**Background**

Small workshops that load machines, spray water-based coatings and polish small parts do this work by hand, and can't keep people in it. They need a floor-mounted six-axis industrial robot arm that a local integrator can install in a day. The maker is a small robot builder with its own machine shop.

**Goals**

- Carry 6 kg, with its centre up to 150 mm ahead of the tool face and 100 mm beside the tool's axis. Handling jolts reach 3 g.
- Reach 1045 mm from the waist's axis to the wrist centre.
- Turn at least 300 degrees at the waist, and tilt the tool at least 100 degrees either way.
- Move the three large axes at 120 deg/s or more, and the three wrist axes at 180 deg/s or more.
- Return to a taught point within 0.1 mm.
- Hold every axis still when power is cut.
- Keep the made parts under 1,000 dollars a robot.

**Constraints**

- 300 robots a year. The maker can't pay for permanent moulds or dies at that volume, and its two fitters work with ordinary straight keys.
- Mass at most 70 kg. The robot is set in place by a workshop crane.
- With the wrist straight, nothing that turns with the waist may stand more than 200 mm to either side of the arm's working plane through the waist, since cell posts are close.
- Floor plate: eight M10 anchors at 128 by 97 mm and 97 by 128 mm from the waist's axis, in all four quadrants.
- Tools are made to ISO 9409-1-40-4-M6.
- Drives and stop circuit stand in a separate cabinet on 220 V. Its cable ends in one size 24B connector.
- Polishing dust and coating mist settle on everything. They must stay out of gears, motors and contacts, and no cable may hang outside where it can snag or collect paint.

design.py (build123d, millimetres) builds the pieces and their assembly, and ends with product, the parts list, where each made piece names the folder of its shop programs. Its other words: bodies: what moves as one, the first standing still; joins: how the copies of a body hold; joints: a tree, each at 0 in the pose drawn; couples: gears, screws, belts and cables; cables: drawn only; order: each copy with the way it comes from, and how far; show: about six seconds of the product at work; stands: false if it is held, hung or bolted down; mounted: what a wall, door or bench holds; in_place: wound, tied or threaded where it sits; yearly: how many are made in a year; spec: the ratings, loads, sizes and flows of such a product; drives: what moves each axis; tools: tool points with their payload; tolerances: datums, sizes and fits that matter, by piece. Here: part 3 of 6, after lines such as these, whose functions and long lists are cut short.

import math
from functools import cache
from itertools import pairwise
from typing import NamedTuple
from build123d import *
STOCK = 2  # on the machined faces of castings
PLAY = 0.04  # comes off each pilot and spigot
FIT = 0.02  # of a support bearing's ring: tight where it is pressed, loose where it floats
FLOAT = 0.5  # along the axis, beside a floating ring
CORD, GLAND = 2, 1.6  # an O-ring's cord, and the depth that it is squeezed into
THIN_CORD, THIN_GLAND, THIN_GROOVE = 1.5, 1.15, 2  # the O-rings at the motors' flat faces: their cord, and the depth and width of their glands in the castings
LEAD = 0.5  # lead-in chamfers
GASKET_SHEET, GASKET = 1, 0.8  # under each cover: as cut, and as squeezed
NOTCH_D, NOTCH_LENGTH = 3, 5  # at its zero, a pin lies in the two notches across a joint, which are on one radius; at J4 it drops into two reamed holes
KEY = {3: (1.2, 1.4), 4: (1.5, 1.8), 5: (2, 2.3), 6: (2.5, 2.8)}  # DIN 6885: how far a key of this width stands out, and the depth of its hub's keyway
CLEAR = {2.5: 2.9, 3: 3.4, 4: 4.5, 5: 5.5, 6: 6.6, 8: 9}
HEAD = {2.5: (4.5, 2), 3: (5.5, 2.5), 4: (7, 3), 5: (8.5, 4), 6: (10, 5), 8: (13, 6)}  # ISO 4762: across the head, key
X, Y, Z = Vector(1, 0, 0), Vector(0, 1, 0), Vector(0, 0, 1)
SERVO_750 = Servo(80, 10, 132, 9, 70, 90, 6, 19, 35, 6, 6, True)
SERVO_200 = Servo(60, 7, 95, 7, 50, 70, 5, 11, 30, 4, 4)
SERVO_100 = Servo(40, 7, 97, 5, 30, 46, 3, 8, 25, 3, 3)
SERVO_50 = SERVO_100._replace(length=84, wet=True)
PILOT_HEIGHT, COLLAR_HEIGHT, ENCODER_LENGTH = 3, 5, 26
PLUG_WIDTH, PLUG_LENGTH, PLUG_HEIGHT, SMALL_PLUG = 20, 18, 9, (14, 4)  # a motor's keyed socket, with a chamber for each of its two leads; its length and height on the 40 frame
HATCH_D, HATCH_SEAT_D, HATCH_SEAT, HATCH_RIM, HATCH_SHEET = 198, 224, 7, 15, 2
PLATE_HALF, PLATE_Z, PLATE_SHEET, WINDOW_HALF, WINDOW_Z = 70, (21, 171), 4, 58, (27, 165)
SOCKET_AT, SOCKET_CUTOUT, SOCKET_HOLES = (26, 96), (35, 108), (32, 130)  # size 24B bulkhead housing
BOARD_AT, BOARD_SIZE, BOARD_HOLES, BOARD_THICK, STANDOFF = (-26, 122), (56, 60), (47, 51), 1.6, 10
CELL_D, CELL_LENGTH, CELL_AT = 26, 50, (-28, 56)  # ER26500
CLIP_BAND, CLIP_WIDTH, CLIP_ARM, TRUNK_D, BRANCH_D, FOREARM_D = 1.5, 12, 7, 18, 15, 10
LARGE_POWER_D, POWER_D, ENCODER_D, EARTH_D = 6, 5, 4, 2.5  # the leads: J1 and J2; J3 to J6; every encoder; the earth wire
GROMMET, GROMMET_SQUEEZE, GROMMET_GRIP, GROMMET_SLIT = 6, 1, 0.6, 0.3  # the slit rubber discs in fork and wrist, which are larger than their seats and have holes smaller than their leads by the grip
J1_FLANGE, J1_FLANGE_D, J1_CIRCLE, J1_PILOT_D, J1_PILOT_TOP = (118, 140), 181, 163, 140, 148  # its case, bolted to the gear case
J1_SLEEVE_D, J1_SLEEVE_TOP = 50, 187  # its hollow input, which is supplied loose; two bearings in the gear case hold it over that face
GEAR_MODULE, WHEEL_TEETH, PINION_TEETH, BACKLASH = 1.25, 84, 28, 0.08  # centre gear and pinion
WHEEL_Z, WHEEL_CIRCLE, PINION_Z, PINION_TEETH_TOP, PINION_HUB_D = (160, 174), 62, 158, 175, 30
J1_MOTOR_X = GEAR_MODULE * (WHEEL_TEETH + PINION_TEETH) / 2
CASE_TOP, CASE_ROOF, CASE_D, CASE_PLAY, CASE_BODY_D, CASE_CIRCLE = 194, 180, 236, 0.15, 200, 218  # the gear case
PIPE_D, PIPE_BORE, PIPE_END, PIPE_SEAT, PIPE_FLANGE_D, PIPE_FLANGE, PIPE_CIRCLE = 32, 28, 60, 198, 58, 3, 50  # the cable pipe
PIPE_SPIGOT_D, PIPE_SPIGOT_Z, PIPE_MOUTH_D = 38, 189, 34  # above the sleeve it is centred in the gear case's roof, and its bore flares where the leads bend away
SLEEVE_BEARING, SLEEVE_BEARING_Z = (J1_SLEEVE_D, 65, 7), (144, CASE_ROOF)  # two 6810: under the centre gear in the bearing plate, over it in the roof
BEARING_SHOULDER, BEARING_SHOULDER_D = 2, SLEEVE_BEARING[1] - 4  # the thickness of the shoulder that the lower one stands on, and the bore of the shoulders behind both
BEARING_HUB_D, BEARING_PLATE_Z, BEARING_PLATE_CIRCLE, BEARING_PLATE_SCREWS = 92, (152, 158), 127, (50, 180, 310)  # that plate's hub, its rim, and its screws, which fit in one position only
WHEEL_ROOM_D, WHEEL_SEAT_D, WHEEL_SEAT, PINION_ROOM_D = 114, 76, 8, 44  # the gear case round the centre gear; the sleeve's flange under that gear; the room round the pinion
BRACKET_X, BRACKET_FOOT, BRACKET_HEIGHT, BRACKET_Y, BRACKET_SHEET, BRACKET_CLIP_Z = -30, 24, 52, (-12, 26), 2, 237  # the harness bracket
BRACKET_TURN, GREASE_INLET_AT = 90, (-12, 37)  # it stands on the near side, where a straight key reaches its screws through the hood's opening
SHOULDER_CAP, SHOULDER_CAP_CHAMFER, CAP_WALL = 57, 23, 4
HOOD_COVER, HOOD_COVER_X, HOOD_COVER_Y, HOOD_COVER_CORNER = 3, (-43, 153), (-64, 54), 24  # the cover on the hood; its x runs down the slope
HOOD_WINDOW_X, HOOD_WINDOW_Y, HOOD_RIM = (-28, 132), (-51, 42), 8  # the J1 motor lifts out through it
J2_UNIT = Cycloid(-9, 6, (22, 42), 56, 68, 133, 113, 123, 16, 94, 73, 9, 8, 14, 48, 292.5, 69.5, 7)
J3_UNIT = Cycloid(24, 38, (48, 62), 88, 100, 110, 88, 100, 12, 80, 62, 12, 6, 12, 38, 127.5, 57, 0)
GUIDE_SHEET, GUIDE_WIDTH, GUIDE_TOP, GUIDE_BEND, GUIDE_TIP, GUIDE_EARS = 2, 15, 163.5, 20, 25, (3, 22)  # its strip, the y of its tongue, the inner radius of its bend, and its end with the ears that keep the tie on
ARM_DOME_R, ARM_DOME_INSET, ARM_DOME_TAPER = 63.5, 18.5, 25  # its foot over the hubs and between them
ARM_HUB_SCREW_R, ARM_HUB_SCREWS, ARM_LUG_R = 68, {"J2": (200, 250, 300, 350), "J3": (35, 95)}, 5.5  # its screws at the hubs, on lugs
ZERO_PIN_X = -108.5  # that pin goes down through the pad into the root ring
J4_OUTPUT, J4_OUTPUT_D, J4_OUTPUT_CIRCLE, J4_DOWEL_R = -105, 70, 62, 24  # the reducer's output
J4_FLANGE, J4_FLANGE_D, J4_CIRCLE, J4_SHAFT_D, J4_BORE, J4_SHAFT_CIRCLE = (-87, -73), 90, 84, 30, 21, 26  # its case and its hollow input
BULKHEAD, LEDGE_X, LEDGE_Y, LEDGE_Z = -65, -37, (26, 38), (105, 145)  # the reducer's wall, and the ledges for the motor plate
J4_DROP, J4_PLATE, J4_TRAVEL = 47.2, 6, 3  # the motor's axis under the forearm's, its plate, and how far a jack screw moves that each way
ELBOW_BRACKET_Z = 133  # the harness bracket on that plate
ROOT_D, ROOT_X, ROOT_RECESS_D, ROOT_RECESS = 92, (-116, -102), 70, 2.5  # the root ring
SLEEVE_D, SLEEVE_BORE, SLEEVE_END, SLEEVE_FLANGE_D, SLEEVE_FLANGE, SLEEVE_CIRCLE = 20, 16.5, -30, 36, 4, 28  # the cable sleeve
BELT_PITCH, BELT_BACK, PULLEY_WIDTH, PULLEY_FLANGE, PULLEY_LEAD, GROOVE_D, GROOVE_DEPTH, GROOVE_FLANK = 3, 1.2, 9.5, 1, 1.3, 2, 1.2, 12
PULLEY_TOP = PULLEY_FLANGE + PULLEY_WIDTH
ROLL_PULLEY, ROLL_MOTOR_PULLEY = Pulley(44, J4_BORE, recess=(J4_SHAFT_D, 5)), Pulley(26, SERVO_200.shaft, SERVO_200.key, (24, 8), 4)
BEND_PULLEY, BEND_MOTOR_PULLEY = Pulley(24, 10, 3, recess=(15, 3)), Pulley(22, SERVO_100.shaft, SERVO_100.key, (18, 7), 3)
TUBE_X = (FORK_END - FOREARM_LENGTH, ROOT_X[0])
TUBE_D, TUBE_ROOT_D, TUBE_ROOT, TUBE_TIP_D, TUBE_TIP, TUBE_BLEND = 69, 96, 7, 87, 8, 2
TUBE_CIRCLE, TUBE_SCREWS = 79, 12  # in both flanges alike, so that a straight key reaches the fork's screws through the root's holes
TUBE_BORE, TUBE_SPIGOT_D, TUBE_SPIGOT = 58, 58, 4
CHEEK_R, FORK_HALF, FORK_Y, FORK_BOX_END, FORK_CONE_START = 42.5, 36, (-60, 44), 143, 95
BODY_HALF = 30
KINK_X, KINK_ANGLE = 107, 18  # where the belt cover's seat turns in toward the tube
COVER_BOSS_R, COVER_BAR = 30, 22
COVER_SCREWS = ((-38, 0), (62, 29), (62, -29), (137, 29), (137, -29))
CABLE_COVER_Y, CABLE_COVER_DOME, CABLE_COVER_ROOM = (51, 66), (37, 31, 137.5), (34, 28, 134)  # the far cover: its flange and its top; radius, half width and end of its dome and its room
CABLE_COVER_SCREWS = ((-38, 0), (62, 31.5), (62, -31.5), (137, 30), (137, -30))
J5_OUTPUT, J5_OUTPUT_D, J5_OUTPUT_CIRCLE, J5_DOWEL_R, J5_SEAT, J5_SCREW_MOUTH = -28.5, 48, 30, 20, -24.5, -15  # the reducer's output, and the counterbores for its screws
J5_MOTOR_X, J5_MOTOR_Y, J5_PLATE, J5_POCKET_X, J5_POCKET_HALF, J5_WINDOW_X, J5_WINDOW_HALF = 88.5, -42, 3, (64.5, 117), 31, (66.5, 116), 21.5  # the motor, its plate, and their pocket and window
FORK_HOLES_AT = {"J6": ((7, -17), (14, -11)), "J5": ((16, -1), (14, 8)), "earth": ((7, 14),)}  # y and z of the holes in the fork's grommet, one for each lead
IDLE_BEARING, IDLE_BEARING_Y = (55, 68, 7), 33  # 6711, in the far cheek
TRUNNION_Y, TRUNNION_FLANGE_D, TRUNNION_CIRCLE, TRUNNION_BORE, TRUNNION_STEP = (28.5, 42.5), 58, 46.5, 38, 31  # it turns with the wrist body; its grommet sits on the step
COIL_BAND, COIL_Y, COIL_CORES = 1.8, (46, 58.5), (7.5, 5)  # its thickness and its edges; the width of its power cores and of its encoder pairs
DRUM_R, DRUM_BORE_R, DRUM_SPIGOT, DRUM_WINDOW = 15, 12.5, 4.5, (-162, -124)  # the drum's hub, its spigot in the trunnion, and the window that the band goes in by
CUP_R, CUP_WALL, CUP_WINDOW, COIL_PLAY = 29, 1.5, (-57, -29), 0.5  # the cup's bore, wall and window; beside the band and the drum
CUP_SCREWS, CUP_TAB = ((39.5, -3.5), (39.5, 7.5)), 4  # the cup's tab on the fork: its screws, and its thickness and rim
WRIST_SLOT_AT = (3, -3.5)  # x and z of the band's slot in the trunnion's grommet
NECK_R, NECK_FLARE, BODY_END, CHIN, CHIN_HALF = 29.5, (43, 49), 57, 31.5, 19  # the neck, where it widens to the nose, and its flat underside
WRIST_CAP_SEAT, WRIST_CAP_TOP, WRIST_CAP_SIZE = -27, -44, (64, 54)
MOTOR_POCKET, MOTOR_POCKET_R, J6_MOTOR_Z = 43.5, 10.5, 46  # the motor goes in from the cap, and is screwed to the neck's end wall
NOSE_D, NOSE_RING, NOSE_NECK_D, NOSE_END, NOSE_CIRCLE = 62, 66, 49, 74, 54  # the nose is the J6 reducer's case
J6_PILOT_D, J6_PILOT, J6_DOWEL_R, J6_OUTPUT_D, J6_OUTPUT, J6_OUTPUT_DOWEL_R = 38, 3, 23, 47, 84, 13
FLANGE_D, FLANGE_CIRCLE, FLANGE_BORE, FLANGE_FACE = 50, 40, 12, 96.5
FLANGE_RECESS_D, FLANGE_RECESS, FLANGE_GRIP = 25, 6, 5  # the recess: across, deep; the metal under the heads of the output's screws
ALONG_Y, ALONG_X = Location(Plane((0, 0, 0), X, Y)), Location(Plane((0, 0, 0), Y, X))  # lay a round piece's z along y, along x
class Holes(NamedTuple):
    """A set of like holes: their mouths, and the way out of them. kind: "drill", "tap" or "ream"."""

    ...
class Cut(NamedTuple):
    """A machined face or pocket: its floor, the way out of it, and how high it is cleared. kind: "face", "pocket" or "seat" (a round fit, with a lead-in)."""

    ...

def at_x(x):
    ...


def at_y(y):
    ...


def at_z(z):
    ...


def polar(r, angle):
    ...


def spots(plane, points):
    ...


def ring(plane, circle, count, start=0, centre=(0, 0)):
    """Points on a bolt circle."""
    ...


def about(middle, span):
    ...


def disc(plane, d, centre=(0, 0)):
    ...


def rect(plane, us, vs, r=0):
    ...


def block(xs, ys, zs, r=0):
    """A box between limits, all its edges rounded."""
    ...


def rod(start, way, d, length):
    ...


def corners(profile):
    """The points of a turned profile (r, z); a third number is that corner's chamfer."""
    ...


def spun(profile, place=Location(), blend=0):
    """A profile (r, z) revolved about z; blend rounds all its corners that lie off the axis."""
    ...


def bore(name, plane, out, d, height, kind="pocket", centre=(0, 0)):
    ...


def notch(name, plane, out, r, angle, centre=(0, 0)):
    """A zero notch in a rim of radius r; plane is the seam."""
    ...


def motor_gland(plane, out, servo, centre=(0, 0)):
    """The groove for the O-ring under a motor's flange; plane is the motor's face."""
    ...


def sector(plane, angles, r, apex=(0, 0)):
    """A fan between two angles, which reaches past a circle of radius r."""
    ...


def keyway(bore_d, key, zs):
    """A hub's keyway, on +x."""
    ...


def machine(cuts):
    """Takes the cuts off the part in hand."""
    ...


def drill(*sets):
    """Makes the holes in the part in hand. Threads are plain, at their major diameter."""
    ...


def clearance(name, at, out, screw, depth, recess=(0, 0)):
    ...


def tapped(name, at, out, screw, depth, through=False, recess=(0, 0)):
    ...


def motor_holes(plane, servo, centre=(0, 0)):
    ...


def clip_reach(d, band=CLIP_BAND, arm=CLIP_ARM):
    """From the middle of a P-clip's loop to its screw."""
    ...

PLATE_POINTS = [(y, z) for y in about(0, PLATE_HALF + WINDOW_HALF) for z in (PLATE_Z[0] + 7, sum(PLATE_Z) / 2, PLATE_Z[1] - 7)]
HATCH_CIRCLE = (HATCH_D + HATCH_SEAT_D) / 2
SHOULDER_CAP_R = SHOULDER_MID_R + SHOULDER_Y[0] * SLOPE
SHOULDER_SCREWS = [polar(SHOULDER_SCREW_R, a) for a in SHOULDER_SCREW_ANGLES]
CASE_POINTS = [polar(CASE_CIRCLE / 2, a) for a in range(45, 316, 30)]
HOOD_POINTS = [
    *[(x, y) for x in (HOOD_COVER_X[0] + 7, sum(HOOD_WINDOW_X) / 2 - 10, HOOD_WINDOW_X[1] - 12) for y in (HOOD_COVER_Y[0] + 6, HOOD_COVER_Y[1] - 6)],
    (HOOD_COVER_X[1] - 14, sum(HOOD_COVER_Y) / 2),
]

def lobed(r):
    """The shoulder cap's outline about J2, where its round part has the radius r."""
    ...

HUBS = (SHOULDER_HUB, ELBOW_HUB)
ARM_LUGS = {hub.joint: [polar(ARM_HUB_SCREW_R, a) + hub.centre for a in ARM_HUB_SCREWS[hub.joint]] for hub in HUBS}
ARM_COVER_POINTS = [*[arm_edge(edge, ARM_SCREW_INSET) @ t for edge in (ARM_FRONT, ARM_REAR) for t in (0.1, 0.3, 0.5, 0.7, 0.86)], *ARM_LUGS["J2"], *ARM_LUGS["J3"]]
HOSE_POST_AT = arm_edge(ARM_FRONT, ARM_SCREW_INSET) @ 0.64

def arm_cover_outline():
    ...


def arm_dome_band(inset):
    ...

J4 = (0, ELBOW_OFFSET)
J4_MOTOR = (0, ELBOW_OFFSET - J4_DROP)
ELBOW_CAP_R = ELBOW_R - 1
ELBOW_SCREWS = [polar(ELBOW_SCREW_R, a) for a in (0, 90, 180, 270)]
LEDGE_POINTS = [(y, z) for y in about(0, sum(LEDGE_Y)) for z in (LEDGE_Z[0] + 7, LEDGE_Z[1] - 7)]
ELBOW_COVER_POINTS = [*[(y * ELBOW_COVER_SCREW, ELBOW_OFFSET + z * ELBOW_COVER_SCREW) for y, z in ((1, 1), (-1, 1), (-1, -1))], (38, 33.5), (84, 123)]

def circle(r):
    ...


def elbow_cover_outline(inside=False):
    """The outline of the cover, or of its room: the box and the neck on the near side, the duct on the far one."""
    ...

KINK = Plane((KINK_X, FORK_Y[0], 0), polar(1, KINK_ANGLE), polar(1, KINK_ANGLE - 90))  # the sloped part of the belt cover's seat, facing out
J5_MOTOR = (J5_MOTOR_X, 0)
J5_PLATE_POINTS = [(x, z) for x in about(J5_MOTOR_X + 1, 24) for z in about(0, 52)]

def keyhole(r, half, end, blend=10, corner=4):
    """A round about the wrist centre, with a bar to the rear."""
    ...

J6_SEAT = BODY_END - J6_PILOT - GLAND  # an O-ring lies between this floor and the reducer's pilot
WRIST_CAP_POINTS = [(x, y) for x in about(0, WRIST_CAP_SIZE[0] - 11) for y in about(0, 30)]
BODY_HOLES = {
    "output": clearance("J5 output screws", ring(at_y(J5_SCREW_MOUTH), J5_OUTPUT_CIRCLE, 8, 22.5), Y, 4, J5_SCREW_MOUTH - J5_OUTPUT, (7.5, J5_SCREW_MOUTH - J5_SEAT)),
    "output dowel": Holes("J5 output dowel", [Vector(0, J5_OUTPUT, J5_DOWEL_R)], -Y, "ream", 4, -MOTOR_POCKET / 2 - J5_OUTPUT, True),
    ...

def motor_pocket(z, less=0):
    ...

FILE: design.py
def body_cuts():
    plug_way = rect(at_z(-12), about(0, PLUG_WIDTH + 6), (12, SERVO_50.side / 2 + SMALL_PLUG[1] + 0.5), 4.2)
    return [
        bore("far side", at_y(BODY_HALF), Y, 2 * CHEEK_R + 2, STOCK, "face"),
        bore("trunnion seat", at_y(TRUNNION_Y[0]), Y, IDLE_BEARING[0], BODY_HALF - TRUNNION_Y[0], "seat"),
        bore("way to the screws", at_y(MOTOR_POCKET / 2 - MOTOR_POCKET_R), Y, TRUNNION_BORE, TRUNNION_Y[0] - MOTOR_POCKET / 2 + MOTOR_POCKET_R),
        notch("J5 zero notch", at_y(BODY_HALF), Y, CHEEK_R, 180),
        bore("near side", at_y(-BODY_HALF), -Y, 2 * (CHEEK_R + 1 + STOCK), STOCK, "face", (0, -STOCK)),
        bore("J5 output seat", at_y(J5_OUTPUT), -Y, J5_OUTPUT_D, BODY_HALF + J5_OUTPUT, "seat"),
        Cut("nose face", rect(at_z(BODY_END), about(0, 2 * CHIN + 3), about(0, 2 * CHIN + 1), 4), Z, STOCK, "face"),
        bore("J6 reducer seat", at_z(J6_SEAT), Z, J6_PILOT_D, BODY_END - J6_SEAT, "seat"),
        bore("J6 motor seat", at_z(J6_MOTOR_Z - STOCK), Z, SERVO_50.pilot, J6_SEAT - J6_MOTOR_Z + STOCK),
        Cut("cap seat", rect(at_z(WRIST_CAP_SEAT), about(0, 90), about(0, WRIST_CAP_SIZE[1] + 0.4), 8.5), -Z, CHEEK_R + WRIST_CAP_SEAT + 1),
        Cut("motor pocket", motor_pocket(J6_MOTOR_Z), -Z, J6_MOTOR_Z - WRIST_CAP_SEAT),
        bore("recess for the motor's O-ring", at_z(J6_MOTOR_Z + THIN_GLAND), -Z, SERVO_50.pilot + 2 * THIN_GROOVE, THIN_GLAND),
        Cut("way for the motor's socket", plug_way, -Z, plug_way.center().Z - WRIST_CAP_SEAT),
    ]


@cache
def body_skin():
    """The wrist body from outside, as cast. It is drawn along x."""
    with BuildPart() as p:
        add(rod(-Y * (BODY_HALF + STOCK), Y, 2 * CHEEK_R, 2 * (BODY_HALF + STOCK)))
        add(spun([(0, 0), (NECK_R, 0), (NECK_R, NECK_FLARE[0]), (NOSE_D / 2, NECK_FLARE[1]), (NOSE_D / 2, BODY_END + STOCK), (0, BODY_END + STOCK)], Rot(0, 0, 180)))
        with BuildSketch() as chin:  # the flat underside of the neck
            root = polar(NECK_R, math.degrees(math.atan2(CHIN_HALF, -CHIN) - math.acos(NECK_R / math.hypot(CHIN, CHIN_HALF))))
            Polygon(root, (-CHIN, CHIN_HALF), (-CHIN, -CHIN_HALF), (root.X, -root.Y), align=None)
            fillet(chin.vertices().group_by(Axis.X)[0], 9)
        extrude(amount=BODY_END + STOCK)
        fillet([e for e in p.edges() if abs(math.hypot((e @ 0.5).X, (e @ 0.5).Z) - CHEEK_R) < 0.01 and (e @ 0.5).Z > 1 and abs((e @ 0.5).Y) < BODY_HALF and e.length < 2 * BODY_HALF + 20], 2)
    return p.solid()


@cache
def body_room():
    """One core: the motor's pocket and the bore across it."""
    side = BODY_HALF + STOCK
    with BuildPart() as p:
        extrude(motor_pocket(-CHEEK_R - 1, 2 * STOCK), CHEEK_R + 1 + J6_MOTOR_Z - STOCK, Z)
        add(rod((0, 0, 0), Z, SERVO_50.pilot - 2 * STOCK, BODY_END + STOCK))
        add(spun([(0, -side), (9, -side), (9, 0), (TRUNNION_BORE / 2 - STOCK, 0), (TRUNNION_BORE / 2 - STOCK, side), (0, side)], ALONG_Y))
    return p.solid()


def make_wrist_body():
    with BuildPart() as p:
        add(body_skin())
        add(body_room(), mode=Mode.SUBTRACT)
        machine(body_cuts())
        drill(*BODY_HOLES.values())
    return p.part


WRIST_CAP_HEIGHT = WRIST_CAP_SEAT - GASKET - WRIST_CAP_TOP
WRIST_CAP_HOLES = clearance("screws", spots(at_z(WRIST_CAP_HEIGHT), WRIST_CAP_POINTS), Z, 3, WRIST_CAP_HEIGHT, (6, 3))


def wrist_cap_outline():
    return rect(Plane.XY, about(0, WRIST_CAP_SIZE[0]), about(0, WRIST_CAP_SIZE[1]), 2)


def wrist_cap_cuts():
    return [Cut("motor pocket", motor_pocket(WRIST_CAP_HEIGHT - 3), -Z, WRIST_CAP_HEIGHT - 3)]


def make_wrist_cap():
    with BuildPart() as p:
        extrude(wrist_cap_outline(), WRIST_CAP_HEIGHT, Z)
        machine(wrist_cap_cuts())
        drill(WRIST_CAP_HOLES)
    return p.part


# ================================================================ turned pieces: each is a profile (r, z[, chamfer]) and its holes
def shaft(d, play=PLAY):
    """The radius of a pilot that goes into a hole of d."""
    return (d - play) / 2


J1_MOTOR = (J1_MOTOR_X, 0)
BRACKET_POINTS = [(BRACKET_X - BRACKET_FOOT + 7, y) for y in (BRACKET_Y[0] + 7, BRACKET_Y[1] - 12)]
SLEEVE_SEAT_R = (SLEEVE_BEARING[1] + FIT) / 2
BEARING_PLATE_POINTS = [polar(BEARING_PLATE_CIRCLE / 2, a) for a in BEARING_PLATE_SCREWS]
GEAR_CASE = [
    (PIPE_SPIGOT_D / 2, PIPE_SEAT - GLAND, 0.3), (PIPE_SPIGOT_D / 2 + 2.5, PIPE_SEAT - GLAND), (PIPE_SPIGOT_D / 2 + 2.5, PIPE_SEAT), (PIPE_FLANGE_D / 2, PIPE_SEAT, 0.3), (PIPE_FLANGE_D / 2, CASE_TOP),
    (shaft(CASE_D, CASE_PLAY), CASE_TOP, LEAD), (shaft(CASE_D, CASE_PLAY), CASE_ROOF, LEAD), (CASE_BODY_D / 2, CASE_ROOF), (CASE_BODY_D / 2, J1_FLANGE[1], 1), (J1_PILOT_D / 2, J1_FLANGE[1], 1),
    (J1_PILOT_D / 2, BEARING_PLATE_Z[1]), (WHEEL_ROOM_D / 2, BEARING_PLATE_Z[1], LEAD), (WHEEL_ROOM_D / 2, CASE_ROOF),
    (SLEEVE_SEAT_R, CASE_ROOF, LEAD), (SLEEVE_SEAT_R, J1_SLEEVE_TOP + FLOAT), (BEARING_SHOULDER_D / 2, J1_SLEEVE_TOP + FLOAT), (BEARING_SHOULDER_D / 2, J1_SLEEVE_TOP + 1), (PIPE_SPIGOT_D / 2, J1_SLEEVE_TOP + 1, LEAD),
]
GEAR_CASE_HOLES = {
    "turret": clearance("turret screws", spots(at_z(CASE_ROOF), CASE_POINTS), -Z, 8, CASE_TOP - CASE_ROOF),
    "reducer": tapped("reducer screws", ring(at_z(J1_FLANGE[1]), J1_CIRCLE, 8, 22.5), -Z, 8, 16),
    "plate": tapped("bearing plate screws", spots(at_z(BEARING_PLATE_Z[1]), BEARING_PLATE_POINTS), -Z, 4, 8.5),
    "dowel": Holes("dowel", [Vector(-CASE_CIRCLE / 2, 0, CASE_TOP)], Z, "ream", 8.05, 6.4),
    "motor": tapped("motor screws", motor_holes(at_z(CASE_TOP), SERVO_750, J1_MOTOR), Z, 6, 8.5),
    "pipe": tapped("pipe screws", ring(at_z(PIPE_SEAT), PIPE_CIRCLE, 4, 45), Z, 3, 5.8),
    "bracket": tapped("bracket screws", spots(at_z(CASE_TOP).rotated((0, 0, BRACKET_TURN)), BRACKET_POINTS), Z, 4, 8.5),
    "plug": tapped("grease inlet", spots(at_z(CASE_TOP), [GREASE_INLET_AT]), Z, 8, CASE_TOP - CASE_ROOF, True),
}


def gear_case_cuts():
    return [
        bore("pinion pocket", at_z(J1_PILOT_TOP - 1), Z, PINION_ROOM_D, CASE_TOP - J1_PILOT_TOP + 1, "pocket", J1_MOTOR),
        bore("motor seat", at_z(CASE_TOP - 4), Z, SERVO_750.pilot, 4, "seat", J1_MOTOR),
        motor_gland(at_z(CASE_TOP), Z, SERVO_750, J1_MOTOR),
    ]


def turned(profile, *holes, cuts=()):
    with BuildPart() as p:
        with BuildSketch(Plane.XZ):
            Polygon(*corners(profile), align=None)
        revolve(axis=Axis.Z)
        machine(cuts)
        drill(*holes)
    return p.part


def make_gear_case():
    return turned(GEAR_CASE, *GEAR_CASE_HOLES.values(), cuts=gear_case_cuts())


BEARING_PLATE_R, BEARING_HUB_Z = shaft(J1_PILOT_D, FIT), (SLEEVE_BEARING_Z[0] - BEARING_SHOULDER, SLEEVE_BEARING_Z[0] + SLEEVE_BEARING[2])
BEARING_PLATE = [
    (BEARING_SHOULDER_D / 2, BEARING_HUB_Z[0]), (BEARING_HUB_D / 2, BEARING_HUB_Z[0], LEAD), (BEARING_HUB_D / 2, BEARING_PLATE_Z[0]), (BEARING_PLATE_R, BEARING_PLATE_Z[0], LEAD), (BEARING_PLATE_R, BEARING_PLATE_Z[1], 1),
    (WHEEL_SEAT_D / 2 + 2, BEARING_PLATE_Z[1], LEAD), (WHEEL_SEAT_D / 2 + 2, BEARING_HUB_Z[1]), (SLEEVE_SEAT_R, BEARING_HUB_Z[1], LEAD), (SLEEVE_SEAT_R, SLEEVE_BEARING_Z[0]), (BEARING_SHOULDER_D / 2, SLEEVE_BEARING_Z[0]),
]
BEARING_PLATE_RIM = BEARING_PLATE_Z[1] - BEARING_PLATE_Z[0]
BEARING_PLATE_HOLES = clearance("screws", spots(at_z(BEARING_PLATE_Z[0]), BEARING_PLATE_POINTS), -Z, 4, BEARING_PLATE_RIM)


def bearing_plate_notch():
    """It clears the pinion's washer and screw, and lets the grease down to the reducer."""
    return bore("notch for the pinion", at_z(BEARING_PLATE_Z[0]), Z, PINION_ROOM_D, BEARING_PLATE_RIM, "pocket", J1_MOTOR)


def make_bearing_plate():
    return turned(BEARING_PLATE, BEARING_PLATE_HOLES, cuts=[bearing_plate_notch()])


def tip_radius(teeth):
    return GEAR_MODULE * (teeth / 2 + 1)


def tooth_gaps(teeth, z):
    """The gaps of an involute spur gear of 20 degrees; a tooth stands on +x."""
    pitch, angle = GEAR_MODULE * teeth / 2, math.radians(20)
    base, root, top = pitch * math.cos(angle), pitch - 1.25 * GEAR_MODULE, tip_radius(teeth) + 0.2
    involute = lambda a: math.tan(a) - a
    half = lambda r: math.degrees(math.pi / teeth / 2 + BACKLASH / pitch / 2 - involute(angle) + involute(math.acos(min(base / r, 1))))
    low = max(base, root + 0.3 * GEAR_MODULE)
    flank = [(r, half(r)) for r in (low, (low + top) / 2, top)]
    foot = half(low) - math.degrees(0.3 * GEAR_MODULE / root)
    with BuildSketch(at_z(z)) as s:
        with BuildSketch(mode=Mode.PRIVATE) as gap:
            with BuildLine():
                for side in (1, -1):
                    ThreePointArc(*[polar(r, side * a) for r, a in flank])
                    Line(polar(low, side * half(low)), polar(root, side * foot))
                Line(polar(root, foot), polar(root, -foot))
                Line(polar(top, half(top)), polar(top, -half(top)))
            make_face()
        with PolarLocations(0, teeth, 180 / teeth):
            add(gap.sketch)
    return s.sketch


CENTRE_GEAR = [(J1_SLEEVE_D / 2, CASE_ROOF, LEAD), (27, CASE_ROOF), (27, WHEEL_Z[1], 0.7), (tip_radius(WHEEL_TEETH), WHEEL_Z[1]), (tip_radius(WHEEL_TEETH), WHEEL_Z[0]), (J1_SLEEVE_D / 2, WHEEL_Z[0], LEAD)]
CENTRE_GEAR_HOLES = clearance("screws", ring(at_z(WHEEL_Z[1]), WHEEL_CIRCLE + 2, 6), Z, 4, WHEEL_Z[1] - WHEEL_Z[0])
PINION_TOP = CASE_TOP - COLLAR_HEIGHT
PINION = [(SERVO_750.shaft / 2, PINION_TOP, LEAD), (PINION_HUB_D / 2, PINION_TOP, LEAD), (PINION_HUB_D / 2, PINION_TEETH_TOP, 0.7), (tip_radius(PINION_TEETH), PINION_TEETH_TOP), (tip_radius(PINION_TEETH), PINION_Z), (SERVO_750.shaft / 2, PINION_Z, LEAD)]
END_WASHER_D, END_WASHER = 26, 3


def make_centre_gear():
    with BuildPart() as p:
        add(turned(CENTRE_GEAR, CENTRE_GEAR_HOLES))
        extrude(tooth_gaps(WHEEL_TEETH, WHEEL_Z[0]), WHEEL_Z[1] - WHEEL_Z[0], Z, mode=Mode.SUBTRACT)
    return p.part


def make_pinion():
    with BuildPart() as p:
        add(turned(PINION))
        extrude(tooth_gaps(PINION_TEETH, PINION_Z), PINION_TEETH_TOP - PINION_Z, Z, mode=Mode.SUBTRACT)
        add(keyway(SERVO_750.shaft, SERVO_750.key, (PINION_Z, PINION_TOP)), mode=Mode.SUBTRACT)
    return p.part


PIPE_TOP = PIPE_SEAT + PIPE_FLANGE
CABLE_PIPE = [
    (PIPE_MOUTH_D / 2, PIPE_TOP, 0.8), (PIPE_FLANGE_D / 2, PIPE_TOP, 0.3), (PIPE_FLANGE_D / 2, PIPE_SEAT), (shaft(PIPE_SPIGOT_D), PIPE_SEAT), (shaft(PIPE_SPIGOT_D), PIPE_SPIGOT_Z, 0.8),
    (shaft(PIPE_D), PIPE_SPIGOT_Z), (shaft(PIPE_D), PIPE_END, 0.8), (PIPE_BORE / 2, PIPE_END, 0.6), (PIPE_BORE / 2, PIPE_SPIGOT_Z + 2),
]
CABLE_PIPE_HOLES = clearance("screws", ring(at_z(PIPE_TOP), PIPE_CIRCLE, 4, 45), Z, 3, PIPE_FLANGE)


def make_cable_pipe():
    return turned(CABLE_PIPE, CABLE_PIPE_HOLES)


ROOT_FLOOR = ROOT_X[0] + ROOT_RECESS
ROOT_RING = [
    (J4_OUTPUT_D / 2, ROOT_X[1], LEAD), (ROOT_D / 2, ROOT_X[1], LEAD), (ROOT_D / 2, ROOT_X[0], LEAD), (ROOT_RECESS_D / 2, ROOT_X[0], LEAD),
    (ROOT_RECESS_D / 2, ROOT_FLOOR), (SLEEVE_D / 2, ROOT_FLOOR, LEAD), (SLEEVE_D / 2, J4_OUTPUT), (J4_OUTPUT_D / 2, J4_OUTPUT),
]
ROOT_RING_HOLES = {
    "tube": tapped("tube screws", ring(at_z(ROOT_X[0]), TUBE_CIRCLE, TUBE_SCREWS, 15), -Z, 4, ROOT_X[1] - ROOT_X[0], True),
    "output": clearance("output screws", ring(at_z(ROOT_FLOOR), J4_OUTPUT_CIRCLE, 16), -Z, 3, J4_OUTPUT - ROOT_FLOOR, (6, 3.2)),
    "output dowel": Holes("output dowel", ring(at_z(ROOT_FLOOR), 2 * J4_DOWEL_R, 1, 180), -Z, "ream", 4, J4_OUTPUT - ROOT_FLOOR, True),
    "sleeve": tapped("sleeve screws", ring(at_z(ROOT_FLOOR), SLEEVE_CIRCLE, 3), -Z, 3, J4_OUTPUT - ROOT_FLOOR, True),
    "dowel": Holes("dowel", ring(at_z(ROOT_X[0]), TUBE_CIRCLE, 1), -Z, "ream", 4, 6),
}
ROOT_ZERO_HOLE = Holes("J4 zero pin", [Vector(0, ROOT_D / 2, ZERO_PIN_X)], Y, "ream", NOTCH_D, NOTCH_LENGTH)


def make_root_ring():
    return turned(ROOT_RING, *ROOT_RING_HOLES.values(), ROOT_ZERO_HOLE)


SLEEVE_FRONT = ROOT_FLOOR - SLEEVE_FLANGE
CABLE_SLEEVE = [(SLEEVE_BORE / 2, SLEEVE_END, 0.6), (SLEEVE_D / 2 - 0.1, SLEEVE_END, 0.4), (SLEEVE_D / 2 - 0.1, ROOT_FLOOR), (SLEEVE_FLANGE_D / 2, ROOT_FLOOR), (SLEEVE_FLANGE_D / 2, SLEEVE_FRONT, 0.4), (SLEEVE_BORE / 2, SLEEVE_FRONT, 1)]
CABLE_SLEEVE_HOLES = clearance("screws", ring(at_z(SLEEVE_FRONT), SLEEVE_CIRCLE, 3), -Z, 3, SLEEVE_FLANGE)


def make_cable_sleeve():
    return turned(CABLE_SLEEVE, CABLE_SLEEVE_HOLES)


TUBE_BETWEEN = (TUBE_X[0] + TUBE_TIP, TUBE_X[1] - TUBE_ROOT)
TUBE_ROOT_SPIGOT, TUBE_MOUTH_R, TUBE_NARROW_R = 2, 30.5, 24
FOREARM_TUBE = [
    (TUBE_MOUTH_R, TUBE_X[1] + TUBE_ROOT_SPIGOT), (shaft(ROOT_RECESS_D), TUBE_X[1] + TUBE_ROOT_SPIGOT, LEAD), (shaft(ROOT_RECESS_D), TUBE_X[1]), (TUBE_ROOT_D / 2, TUBE_X[1], LEAD), (TUBE_ROOT_D / 2, TUBE_BETWEEN[1]), (TUBE_D / 2, TUBE_BETWEEN[1]),
    (TUBE_D / 2, TUBE_BETWEEN[0]), (TUBE_TIP_D / 2, TUBE_BETWEEN[0]), (TUBE_TIP_D / 2, TUBE_X[0], LEAD), (shaft(TUBE_SPIGOT_D), TUBE_X[0]), (shaft(TUBE_SPIGOT_D), TUBE_X[0] - TUBE_SPIGOT, LEAD),
    (TUBE_NARROW_R, TUBE_X[0] - TUBE_SPIGOT), (TUBE_NARROW_R, TUBE_BETWEEN[0]), (TUBE_BORE / 2, TUBE_BETWEEN[0] + 20), (TUBE_BORE / 2, TUBE_X[1] - 4), (TUBE_MOUTH_R, TUBE_X[1] - 2),
]
FOREARM_TUBE_HOLES = {
    "root": clearance("root screws", ring(at_z(TUBE_X[1]), TUBE_CIRCLE, TUBE_SCREWS, 15), Z, 4, TUBE_ROOT),
    "root dowel": Holes("root dowel", ring(at_z(TUBE_X[1]), TUBE_CIRCLE, 1), Z, "ream", 4.05, TUBE_ROOT, True),
    "tip": clearance("fork screws", ring(at_z(TUBE_X[0]), TUBE_CIRCLE, TUBE_SCREWS, 15), -Z, 4, TUBE_TIP),
    "tip dowel": Holes("fork dowel", ring(at_z(TUBE_X[0]), TUBE_CIRCLE, 1), -Z, "ream", 4.05, TUBE_TIP, True),
}


def make_forearm_tube():
    with BuildPart() as p:
        with BuildSketch(Plane.XZ) as s:
            Polygon(*corners(FOREARM_TUBE), align=None)
            fillet([v for v in s.vertices() if abs(v.X - TUBE_D / 2) < 0.01], TUBE_BLEND / 2)
        revolve(axis=Axis.Z)
        drill(*FOREARM_TUBE_HOLES.values())
    return p.part


JOURNAL_R, JOURNAL_END = (IDLE_BEARING[0] + FIT) / 2, IDLE_BEARING_Y + IDLE_BEARING[2]
TRUNNION = [
    (TRUNNION_BORE / 2, TRUNNION_Y[1], LEAD), (TRUNNION_FLANGE_D / 2, TRUNNION_Y[1], LEAD), (TRUNNION_FLANGE_D / 2, JOURNAL_END), (JOURNAL_R, JOURNAL_END), (JOURNAL_R, IDLE_BEARING_Y),
    (shaft(IDLE_BEARING[0]), IDLE_BEARING_Y - 1), (shaft(IDLE_BEARING[0]), TRUNNION_Y[0], 0.3), (TRUNNION_BORE / 2 - 1, TRUNNION_Y[0], 0.3), (TRUNNION_BORE / 2 - 1, TRUNNION_STEP), (TRUNNION_BORE / 2, TRUNNION_STEP),
]
TRUNNION_HOLES = clearance("screws", ring(at_z(TRUNNION_Y[1]), TRUNNION_CIRCLE, 4, 45), Z, 3, TRUNNION_Y[1] - TRUNNION_Y[0], (6, 4))
TRUNNION_DRUM_HOLES = tapped("coil drum screws", ring(at_z(TRUNNION_Y[1]), TRUNNION_CIRCLE, 2), Z, 3, 6.5)


def make_trunnion():
    return turned(TRUNNION, TRUNNION_HOLES, TRUNNION_DRUM_HOLES)


FLANGE_BACK = NOSE_END + LEAD
TOOL_FLANGE = [(FLANGE_BORE / 2, FLANGE_FACE - FLANGE_RECESS, LEAD), (FLANGE_RECESS_D / 2, FLANGE_FACE - FLANGE_RECESS), (FLANGE_RECESS_D / 2, FLANGE_FACE, LEAD), (FLANGE_D / 2, FLANGE_FACE, LEAD), (FLANGE_D / 2, FLANGE_BACK, 0.3), (J6_OUTPUT_D / 2, FLANGE_BACK, LEAD), (J6_OUTPUT_D / 2, J6_OUTPUT), (FLANGE_BORE / 2, J6_OUTPUT)]
TOOL_FLANGE_HOLES = {
    "output": clearance("output screws", ring(at_z(FLANGE_FACE), FLANGE_CIRCLE, 8, 22.5), Z, 3, FLANGE_FACE - J6_OUTPUT, (6, FLANGE_FACE - J6_OUTPUT - FLANGE_GRIP)),
    "tool": tapped("tool screws", ring(at_z(FLANGE_FACE), FLANGE_CIRCLE, 4, 45), Z, 6, FLANGE_FACE - J6_OUTPUT, True),
    "dowel": Holes("tool dowel", ring(at_z(FLANGE_FACE), FLANGE_CIRCLE, 1), Z, "ream", 6, FLANGE_FACE - J6_OUTPUT, True),
    "output dowel": Holes("output dowel", ring(at_z(J6_OUTPUT), 2 * J6_OUTPUT_DOWEL_R, 1, 180), -Z, "ream", 3, 4),
}


def flange_notch():
    """The zero notch of J6: a slot through the skirt. A pin that lies in the case's notch has its middle on the flange's rim."""
    with BuildSketch(at_z(FLANGE_BACK + NOTCH_LENGTH)) as s:
        SlotCenterPoint((0, (FLANGE_D + J6_OUTPUT_D) / 4), (0, FLANGE_D / 2), NOTCH_D)
    return Cut("J6 zero notch", s.sketch.face(), -Z, NOTCH_LENGTH)


def make_tool_flange():
    return turned(TOOL_FLANGE, *TOOL_FLANGE_HOLES.values(), cuts=[flange_notch()])


def pulley_radius(pulley):
    return pulley.teeth * BELT_PITCH / math.pi / 2 - 0.38  # the belt's cords run 0.38 above the tips


def pulley_profile(pulley):
    r, (hub_d, hub), (recess_d, recess) = pulley_radius(pulley), pulley.hub, pulley.recess
    below = [(hub_d / 2, 0), (hub_d / 2, -hub, 0.3), (pulley.bore / 2, -hub, 0.3)] if hub else [(recess_d / 2, 0, 0.3), (recess_d / 2, recess), (pulley.bore / 2, recess)]
    return [(pulley.bore / 2, PULLEY_TOP, 0.3), (r, PULLEY_TOP, PULLEY_LEAD), (r, PULLEY_FLANGE), (r + 2.2, PULLEY_FLANGE), (r + 2.2, 0), *below]


def groove_radius(pulley):
    """Where the middle of a groove's round floor lies."""
    return pulley_radius(pulley) - GROOVE_DEPTH + GROOVE_D / 2


def pulley_set_screw(pulley):
    """In the hub, square to the key."""
    hub_d, hub = pulley.hub
    return tapped("set screw", [Vector(0, hub_d / 2, -hub / 2)], Y, pulley.set_screw, (hub_d - pulley.bore) / 2 + 0.8, True)


ROLL_PULLEY_HOLES = clearance("shaft screws", ring(at_z(PULLEY_TOP), J4_SHAFT_CIRCLE, 6), Z, 2.5, PULLEY_TOP - ROLL_PULLEY.recess[1])


def toothed(pulley, *holes):
    with BuildPart() as p:
        add(turned(pulley_profile(pulley), *holes))
        if pulley.key:
            add(keyway(pulley.bore, pulley.key, (-pulley.hub[1], PULLEY_TOP)), mode=Mode.SUBTRACT)
        with BuildSketch(at_z(PULLEY_FLANGE)):
            with PolarLocations(groove_radius(pulley), pulley.teeth):
                with Locations([Pos(polar(1, flank)) * Rot(0, 0, flank) for flank in (GROOVE_FLANK, -GROOVE_FLANK)]):
                    SlotCenterToCenter(2, GROOVE_D)
        extrude(amount=PULLEY_WIDTH, mode=Mode.SUBTRACT)
    return p.part


def make_roll_pulley():
    return toothed(ROLL_PULLEY, ROLL_PULLEY_HOLES)


def make_roll_motor_pulley():
    return toothed(ROLL_MOTOR_PULLEY, pulley_set_screw(ROLL_MOTOR_PULLEY))


def make_bend_pulley():
    return toothed(BEND_PULLEY)


def make_bend_motor_pulley():
    return toothed(BEND_MOTOR_PULLEY, pulley_set_screw(BEND_MOTOR_PULLEY))

# ================================================================ the drum and the cup of the coil at J5
DRUM_FLOOR, CUP_ROOF = COIL_Y[0] - COIL_PLAY, COIL_Y[1] + COIL_PLAY
DRUM_HOLES = clearance("screws", ring(at_z(DRUM_FLOOR), TRUNNION_CIRCLE, 2), Z, 3, DRUM_FLOOR - TRUNNION_Y[1])._replace(sink=7)
CUP_HOLES = clearance("screws", [Vector(x, -z, FORK_Y[1] + CUP_TAB) for x, z in CUP_SCREWS], Z, 3, CUP_TAB)


def coil_wall(radii, window):
    """A ring with a window, whose edges are rounded for the band."""
    with BuildSketch() as s:
        Circle(radii[1])
        Circle(radii[0], mode=Mode.SUBTRACT)
        add(sector(Plane.XY, (-window[1], -window[0]), radii[1]), mode=Mode.SUBTRACT)
        fillet(s.vertices(), 0.45 * (radii[1] - radii[0]))
    return s.sketch.face()


def make_coil_drum():
    """Its floor covers the trunnion and its screws."""
    spigot, foot = TRUNNION_BORE / 2 - 0.25, TRUNNION_Y[1] - DRUM_SPIGOT
    with BuildPart() as p:
        add(turned([(DRUM_BORE_R, DRUM_FLOOR), (CUP_R - COIL_PLAY, DRUM_FLOOR), (CUP_R - COIL_PLAY, TRUNNION_Y[1]), (spigot, TRUNNION_Y[1]), (spigot, foot, LEAD), (DRUM_BORE_R, foot, 1)], DRUM_HOLES))
        extrude(Pos(0, 0, DRUM_FLOOR) * coil_wall((DRUM_BORE_R, DRUM_R), DRUM_WINDOW), COIL_Y[1] - DRUM_FLOOR, Z)
    return p.part


def make_coil_cup():
    outer = CUP_R + CUP_WALL
    with BuildPart() as p:
        extrude(Pos(0, 0, FORK_Y[1]) * coil_wall((CUP_R, outer), CUP_WINDOW), CUP_ROOF - FORK_Y[1], Z)
        add(turned([(DRUM_BORE_R, CUP_ROOF), (outer, CUP_ROOF), (outer, CUP_ROOF + CUP_WALL, 1), (DRUM_BORE_R, CUP_ROOF + CUP_WALL)]))
        with BuildSketch(at_z(FORK_Y[1])) as tab:
            high, low = CUP_HOLES.at
            add(rect(Plane.XY, (0, high.X + CUP_TAB), (low.Y - CUP_TAB, high.Y + CUP_TAB), 3))
            Circle(CUP_R + CUP_WALL / 2, mode=Mode.SUBTRACT)
        extrude(amount=CUP_TAB)
        drill(CUP_HOLES)
    return p.part


# ================================================================ sheet pieces: each is a flat outline with its holes, but for the bent bracket and guides
def pierced(shape, *rounds, slots=(), windows=()):
    """An outline less round holes (d, points), slots (length, width, angle, points) and windows."""
    with BuildSketch() as s:
        add(shape)
        for d, points in rounds:
            with Locations([tuple(p)[:2] for p in points]):
                Circle(d / 2, mode=Mode.SUBTRACT)
        for length, width, angle, points in slots:
            with Locations(points):
                SlotOverall(length, width, rotation=angle, mode=Mode.SUBTRACT)
        for window in windows:
            add(window, mode=Mode.SUBTRACT)
    return s.sketch.face()


def plate(flat, thickness, *holes):
    with BuildPart() as p:
        extrude(flat, thickness, Z)
        drill(*holes)
    return p.part


def base_cover_flat():
    return pierced(circle(HATCH_SEAT_D / 2 - 1), (CLEAR[4], ring(Plane.XY, HATCH_CIRCLE, 6, 30)))


def make_base_cover():
    return plate(base_cover_flat(), HATCH_SHEET)


SOCKET_POINTS = [(y, z) for y in about(SOCKET_AT[0], SOCKET_HOLES[0]) for z in about(SOCKET_AT[1], SOCKET_HOLES[1])]
BOARD_POINTS = [(y, z) for y in about(BOARD_AT[0], BOARD_HOLES[0]) for z in about(BOARD_AT[1], BOARD_HOLES[1])]
CELL_SCREW, EARTH_SCREW = (CELL_AT[0], CELL_AT[1] + clip_reach(CELL_D)), (52.5, 80)
CONNECTOR_PLATE_HOLES = {
    "socket": tapped("connector screws", spots(at_z(PLATE_SHEET), SOCKET_POINTS), Z, 4, PLATE_SHEET, True),
    "standoffs": Holes("standoffs", spots(at_z(PLATE_SHEET), BOARD_POINTS), Z, "ream", 4.2, PLATE_SHEET, True),
}


def connector_plate_flat():
    cutout = rect(Plane.XY, about(SOCKET_AT[0], SOCKET_CUTOUT[0]), about(SOCKET_AT[1], SOCKET_CUTOUT[1]), 2)
    return pierced(rect(Plane.XY, about(0, 2 * PLATE_HALF), PLATE_Z, 6), (CLEAR[4], PLATE_POINTS), (CLEAR[5], [CELL_SCREW, EARTH_SCREW]), windows=[cutout])


def make_connector_plate():
    return plate(connector_plate_flat(), PLATE_SHEET, *CONNECTOR_PLATE_HOLES.values())


HOOD_COVER_HOLES = clearance("screws", spots(at_z(HOOD_COVER), HOOD_POINTS), Z, 4, HOOD_COVER)._replace(sink=9)


def hood_cover_flat():
    with BuildSketch() as s:
        add(rect(Plane.XY, HOOD_COVER_X, HOOD_COVER_Y))
        fillet(s.vertices().group_by(Axis.X)[0], 6)
        fillet(s.vertices().group_by(Axis.X)[-1], HOOD_COVER_CORNER)
    return s.sketch.face()


def make_hood_cover():
    return plate(hood_cover_flat(), HOOD_COVER, HOOD_COVER_HOLES)


ELBOW_BRACKET_Y = clip_reach(FOREARM_D) - clip_reach(TRUNK_D)  # brings the smaller clip over the axis
ROLL_PLATE_TOP = ELBOW_BRACKET_Z + BRACKET_FOOT  # the jack screw bears on this edge
ROLL_PLATE_HOLES = {
    "motor": tapped("motor screws", motor_holes(at_z(J4_PLATE), SERVO_200, J4_MOTOR), Z, 5, J4_PLATE, True),
    "bracket": tapped("bracket screws", spots(at_z(J4_PLATE), [(y + ELBOW_BRACKET_Y, ELBOW_BRACKET_Z + BRACKET_X - x) for x, y in BRACKET_POINTS]), Z, 4, J4_PLATE, True),
}


def roll_motor_plate_flat():
    half, low = SERVO_200.side / 2, J4_MOTOR[1] - SERVO_200.side / 2
    side = [(LEDGE_Y[0] - 3, ROLL_PLATE_TOP), (LEDGE_Y[1], LEDGE_Z[1] + 1), (LEDGE_Y[1], LEDGE_Z[0] - 4), (half, LEDGE_Z[0] - 14), (half, low)]
    with BuildSketch() as s:
        Polygon(*side, *[(-y, z) for y, z in side[::-1]], align=None)
        fillet(s.vertices(), 4)
    return pierced(s.sketch, (SERVO_200.pilot + 0.3, [J4_MOTOR]), (SLEEVE_D + 2 * J4_TRAVEL + 1, [J4]), slots=[(CLEAR[5] + 2 * J4_TRAVEL, CLEAR[5], 90, LEDGE_POINTS)])


def make_roll_motor_plate():
    return plate(roll_motor_plate_flat(), J4_PLATE, *ROLL_PLATE_HOLES.values())


BEND_PLATE_HOLES = tapped("motor screws", motor_holes(at_z(J5_PLATE), SERVO_100, J5_MOTOR), Z, 3, J5_PLATE, True)


def bend_motor_plate_flat():
    shape = rect(Plane.XY, about(J5_MOTOR_X, 41), about(0, 2 * J5_POCKET_HALF - 1.5), 4.5)
    return pierced(shape, (SERVO_100.pilot + 0.3, [J5_MOTOR]), slots=[(CLEAR[3] + 4, CLEAR[3], 0, J5_PLATE_POINTS)])


def make_bend_motor_plate():
    return plate(bend_motor_plate_flat(), J5_PLATE, BEND_PLATE_HOLES)


def end_washer_flat():
    return pierced(circle(END_WASHER_D / 2), (CLEAR[6], [(0, 0)]))


def make_end_washer():
    return plate(end_washer_flat(), END_WASHER)


BRACKET_FOOT_HOLES = clearance("foot screws", spots(at_z(CASE_TOP + BRACKET_SHEET), BRACKET_POINTS), Z, 4, BRACKET_SHEET)
BRACKET_CLIP_HOLE = clearance("clip screw", [Vector(BRACKET_X, clip_reach(TRUNK_D), BRACKET_CLIP_Z)], X, 5, BRACKET_SHEET)


def make_harness_bracket():
    t = BRACKET_SHEET
    with BuildPart() as p:
        with BuildSketch(at_y(BRACKET_Y[1])) as s:
            Polygon((BRACKET_X - BRACKET_FOOT, CASE_TOP), (BRACKET_X, CASE_TOP), (BRACKET_X, CASE_TOP + BRACKET_HEIGHT), (BRACKET_X - t, CASE_TOP + BRACKET_HEIGHT), (BRACKET_X - t, CASE_TOP + t), (BRACKET_X - BRACKET_FOOT, CASE_TOP + t), align=None)
            fillet(s.vertices().sort_by_distance((BRACKET_X - t, CASE_TOP + t, 0))[0], t)
            fillet(s.vertices().sort_by_distance((BRACKET_X, CASE_TOP, 0))[0], 2 * t)
        extrude(amount=BRACKET_Y[1] - BRACKET_Y[0])
        drill(BRACKET_FOOT_HOLES, BRACKET_CLIP_HOLE)
    return p.part


def guide_point(unit, z, inward=0):
    """A place beside a guide's upright, so far inside its outer face."""
    lean = math.radians(unit.guide_lean)
    return Vector(unit.guide_root - (z - unit.flange[1]) * math.tan(lean) - inward / math.cos(lean), 0, z)


def guide_foot(unit):
    """A guide's foot, as far as its first bend. It lies on the reducer's flange, under two of the screws."""
    screws = [polar(unit.circle / 2, side * unit.start) for side in (1, -1)]
    edge = unit.guide_root - 2 * GUIDE_SHEET * math.tan(math.radians(45 + unit.guide_lean / 2))
    with BuildSketch() as s:
        add(rect(Plane.XY, (unit.circle / 4, edge), about(0, 2 * (screws[0].Y + CLEAR[5]))))
        Circle(unit.circle / 2 - 4.8, mode=Mode.SUBTRACT)
        fillet(s.vertices(), 1.5)
    return pierced(s.sketch, (CLEAR[5], screws))


def guide_ears(x=GUIDE_TIP):
    return rect(Plane.XY, (x, x + GUIDE_EARS[0]), about(0, GUIDE_EARS[1]), 1)


def harness_guide(unit):
    t, foot = GUIDE_SHEET, unit.flange[1]
    toe = guide_foot(unit).bounding_box().max.X - 1
    with BuildPart() as p:
        with BuildSketch(at_y(GUIDE_WIDTH / 2)) as s:
            outer, inner = ([(c.X, c.Z) for c in (guide_point(unit, foot + k, k), guide_point(unit, GUIDE_TOP - k, k))] for k in (0, t))
            Polygon((toe, foot), *outer, (GUIDE_TIP, GUIDE_TOP), (GUIDE_TIP, GUIDE_TOP - t), *inner[::-1], (toe, foot + t), align=None)
            for corner, r in zip((*outer, *inner), (2 * t, GUIDE_BEND + t, t, GUIDE_BEND)):
                fillet(s.vertices().sort_by_distance((*corner, 0))[0], r)
        extrude(amount=GUIDE_WIDTH)
        extrude(Pos(0, 0, foot) * guide_foot(unit), t, Z)
        extrude(Pos(0, 0, GUIDE_TOP) * guide_ears(), t, -Z)
    return p.part


def make_shoulder_guide():
    return harness_guide(J2_UNIT)


def make_elbow_guide():
    return harness_guide(J3_UNIT)


BOARD_SCREWS = [(x, y) for x in about(0, BOARD_HOLES[0]) for y in about(0, BOARD_HOLES[1])]


def make_battery_board():
    return plate(pierced(rect(Plane.XY, about(0, BOARD_SIZE[0]), about(0, BOARD_SIZE[1])), (3.2, BOARD_SCREWS)), BOARD_THICK)


# ================================================================ gaskets and grommets, cut from rubber sheet
def base_gasket_flat():
    return pierced(base_cover_flat(), (HATCH_D, [(0, 0)]))


def plate_gasket_flat():
    return pierced(rect(Plane.XY, about(0, 2 * PLATE_HALF), PLATE_Z, 6), (CLEAR[4], PLATE_POINTS), windows=[rect(Plane.XY, about(0, 2 * WINDOW_HALF), WINDOW_Z, 3)])


def hood_gasket_flat():
    return pierced(hood_cover_flat(), (CLEAR[4], HOOD_POINTS), windows=[rect(Plane.XY, HOOD_WINDOW_X, HOOD_WINDOW_Y, 10)])


def cap_gasket_flat(shape, r, screws, screw):
    with BuildSketch() as window:
        add(shape(r - CAP_WALL - 1))
        with Locations(screws):
            Circle(screw + 1.5, mode=Mode.SUBTRACT)
        fillet([v for v in window.vertices() if min((Vector(v) - s).length for s in screws) < screw + 1.6], 2)
    return pierced(shape(r), (CLEAR[screw], screws), windows=[window.sketch])


def shoulder_gasket_flat():
    return cap_gasket_flat(lobed, SHOULDER_CAP_R, SHOULDER_SCREWS, 5)


def arm_gasket_flat():
    with BuildSketch() as window:
        add(arm_dome_band(ARM_DOME_INSET + 1))
        for hub in HUBS:
            with Locations(hub.centre):
                Circle(hub.mouth)
        with Locations(ARM_LUGS["J2"]):
            Circle(ARM_LUG_R, mode=Mode.SUBTRACT)
    return pierced(arm_cover_outline(), (CLEAR[4], [*ARM_COVER_POINTS, HOSE_POST_AT]), windows=[window.sketch])


def elbow_cap_gasket_flat():
    return cap_gasket_flat(circle, ELBOW_CAP_R, ELBOW_SCREWS, 4)


def elbow_cover_gasket_flat():
    return pierced(elbow_cover_outline(), (CLEAR[4], ELBOW_COVER_POINTS), windows=[elbow_cover_outline(True)])


def belt_gasket_flat():
    """Laid out flat: its tail follows the kink of its seat."""
    unbent = lambda x: min(x, KINK_X) + max(x - KINK_X, 0) / KINK.x_dir.X
    return pierced(keyhole(CHEEK_R, FORK_HALF - 0.5, unbent(FORK_BOX_END - 0.5)), (CLEAR[3], [(unbent(x), z) for x, z in COVER_SCREWS]), windows=[keyhole(COVER_BOSS_R, COVER_BAR, KINK_X - 3, 4, 10)])


def cable_gasket_flat():
    return pierced(keyhole(CHEEK_R, FORK_HALF - 0.5, FORK_BOX_END), (CLEAR[3], CABLE_COVER_SCREWS), windows=[keyhole(*CABLE_COVER_ROOM, 4, 10)])


def wrist_gasket_flat():
    return pierced(wrist_cap_outline(), (CLEAR[3], WRIST_CAP_POINTS), windows=[motor_pocket(0)])


def make_base_gasket():
    return plate(base_gasket_flat(), GASKET_SHEET)


def make_plate_gasket():
    return plate(plate_gasket_flat(), GASKET_SHEET)


def make_hood_gasket():
    return plate(hood_gasket_flat(), GASKET_SHEET)


def make_shoulder_gasket():
    return plate(shoulder_gasket_flat(), GASKET_SHEET)


def make_arm_gasket():
    return plate(arm_gasket_flat(), GASKET_SHEET)


def make_elbow_cap_gasket():
    return plate(elbow_cap_gasket_flat(), GASKET_SHEET)


def make_elbow_cover_gasket():
    return plate(elbow_cover_gasket_flat(), GASKET_SHEET)


def make_belt_gasket():
    sheet, mitre = plate(belt_gasket_flat(), GASKET_SHEET), Plane(KINK.origin, z_dir=polar(1, KINK_ANGLE / 2))
    with BuildPart() as p:
        for seat, keep in ((at_y(FORK_Y[0]).location, Keep.BOTTOM), (KINK.location * Pos(-KINK_X, 0, 0), Keep.TOP)):
            with BuildPart():
                add(seat * sheet)
                split(bisect_by=mitre, keep=keep)
    return p.part


def make_cable_gasket():
    return plate(cable_gasket_flat(), GASKET_SHEET)


def make_wrist_gasket():
    return plate(wrist_gasket_flat(), GASKET_SHEET)


def grommet_flat(seat_d, holes):
    """A disc that is opened at its slits, laid round the leads and pressed into its seat, which shuts the slits."""
    with BuildSketch() as s:
        Circle((seat_d + GROMMET_GRIP) / 2)
        for hole in holes:
            add(hole, mode=Mode.SUBTRACT)
            with Locations(Pos(hole.center()) * Rot(0, 0, math.degrees(math.atan2(hole.center().Y, hole.center().X)))):
                Rectangle(seat_d, GROMMET_SLIT, align=(Align.MIN, Align.CENTER), mode=Mode.SUBTRACT)
    return s.sketch.face()


def fork_grommet_flat():
    sizes = {"J6": (POWER_D, ENCODER_D), "J5": (POWER_D, ENCODER_D), "earth": (EARTH_D,)}
    return grommet_flat(TUBE_SPIGOT_D, [disc(Plane.XY, d - GROMMET_GRIP, at) for name, places in FORK_HOLES_AT.items() for d, at in zip(sizes[name], places)])


def wrist_grommet_flat():
    wide, thick = sum(COIL_CORES), COIL_BAND - GROMMET_GRIP
    return grommet_flat(TRUNNION_BORE, [rect(Plane.XY, about(WRIST_SLOT_AT[0], wide), about(WRIST_SLOT_AT[1], thick), 0.4 * thick)])


def make_fork_grommet():
    return plate(fork_grommet_flat(), GROMMET)


def make_wrist_grommet():
    return plate(wrist_grommet_flat(), GROMMET)


# ================================================================ bought units
def servo_flange_holes(servo):
    return clearance("flange", motor_holes(Plane.XY, servo), Z, servo.screw, servo.flange)


def socket_room(servo):
    """The limits in x and z of a motor's socket."""
    half, end = servo.side / 2, ENCODER_LENGTH - servo.length
    return ((half, half + PLUG_HEIGHT), (end, end + PLUG_LENGTH)) if servo.side > 40 else ((half, half + SMALL_PLUG[1]), about(end + 5, SMALL_PLUG[0]))


def servo_case(servo):
    """Flange, stator, brake and encoder, with the socket on the +x side."""
    half, body = servo.side / 2, servo.length - ENCODER_LENGTH
    with BuildPart() as p:
        extrude(rect(Plane.XY, (-half, half), (-half, half), servo.corner), body, -Z)
        with BuildSketch(at_z(-servo.flange)):  # room for the screws' heads and the key
            with PolarLocations(servo.circle / 2 + 6, 4, 45):
                SlotOverall(HEAD[servo.screw][0] + 14, HEAD[servo.screw][0] + 2)
        extrude(amount=-body, mode=Mode.SUBTRACT)
        add(spun([(0, -body), (half - 5 if servo.side > 40 else half, -body), (half - 5 if servo.side > 40 else half, -servo.length, 2), (0, -servo.length)]))
        add(spun([(0, 0), (shaft(servo.pilot), 0), (shaft(servo.pilot), PILOT_HEIGHT, 0.4), (0, PILOT_HEIGHT)]))
        xs, zs = socket_room(servo)
        add(block((half - 4, xs[1]), about(0, PLUG_WIDTH), zs, 1))
        add(rod(Z * PILOT_HEIGHT, -Z, servo.shaft + 2.1, body), mode=Mode.SUBTRACT)
        drill(servo_flange_holes(servo))
    return p.part


def servo_end_hole(servo):
    return tapped("shaft end", [Z * servo.reach], Z, servo.end_screw, 3 * servo.end_screw)


def shaft_key(d, key, zs):
    """A parallel key in a shaft, on +x."""
    with BuildPart() as p:
        extrude(rect(at_x(d / 2 - 1), about(0, key - 0.02), zs, key / 2 - 0.1), 1 + KEY[key][0], X)
    return p.part


def servo_shaft(servo):
    """The rotor's shaft, with its key and its tapped end."""
    r, collar = servo.shaft / 2 - 0.01, servo.collar
    with BuildPart() as p:
        add(spun([(0, ENCODER_LENGTH + 4 - servo.length), (servo.shaft / 2 + 1, ENCODER_LENGTH + 4 - servo.length), (servo.shaft / 2 + 1, collar), (r, collar), (r, servo.reach, LEAD), (0, servo.reach)]))
        add(shaft_key(servo.shaft, servo.key, (collar + 2, servo.reach - 2)))
        drill(servo_end_hole(servo))
    return p.part


def grooved(r, z):
    """An O-ring groove for a cord of 2 in a pilot of radius r, as points of a rising profile."""
    return [(r, z - 1.35), (r - 1.58, z - 1.35), (r - 1.58, z + 1.35), (r, z + 1.35)]


J1_SEAL_Z = J1_FLANGE[1] + 3.5
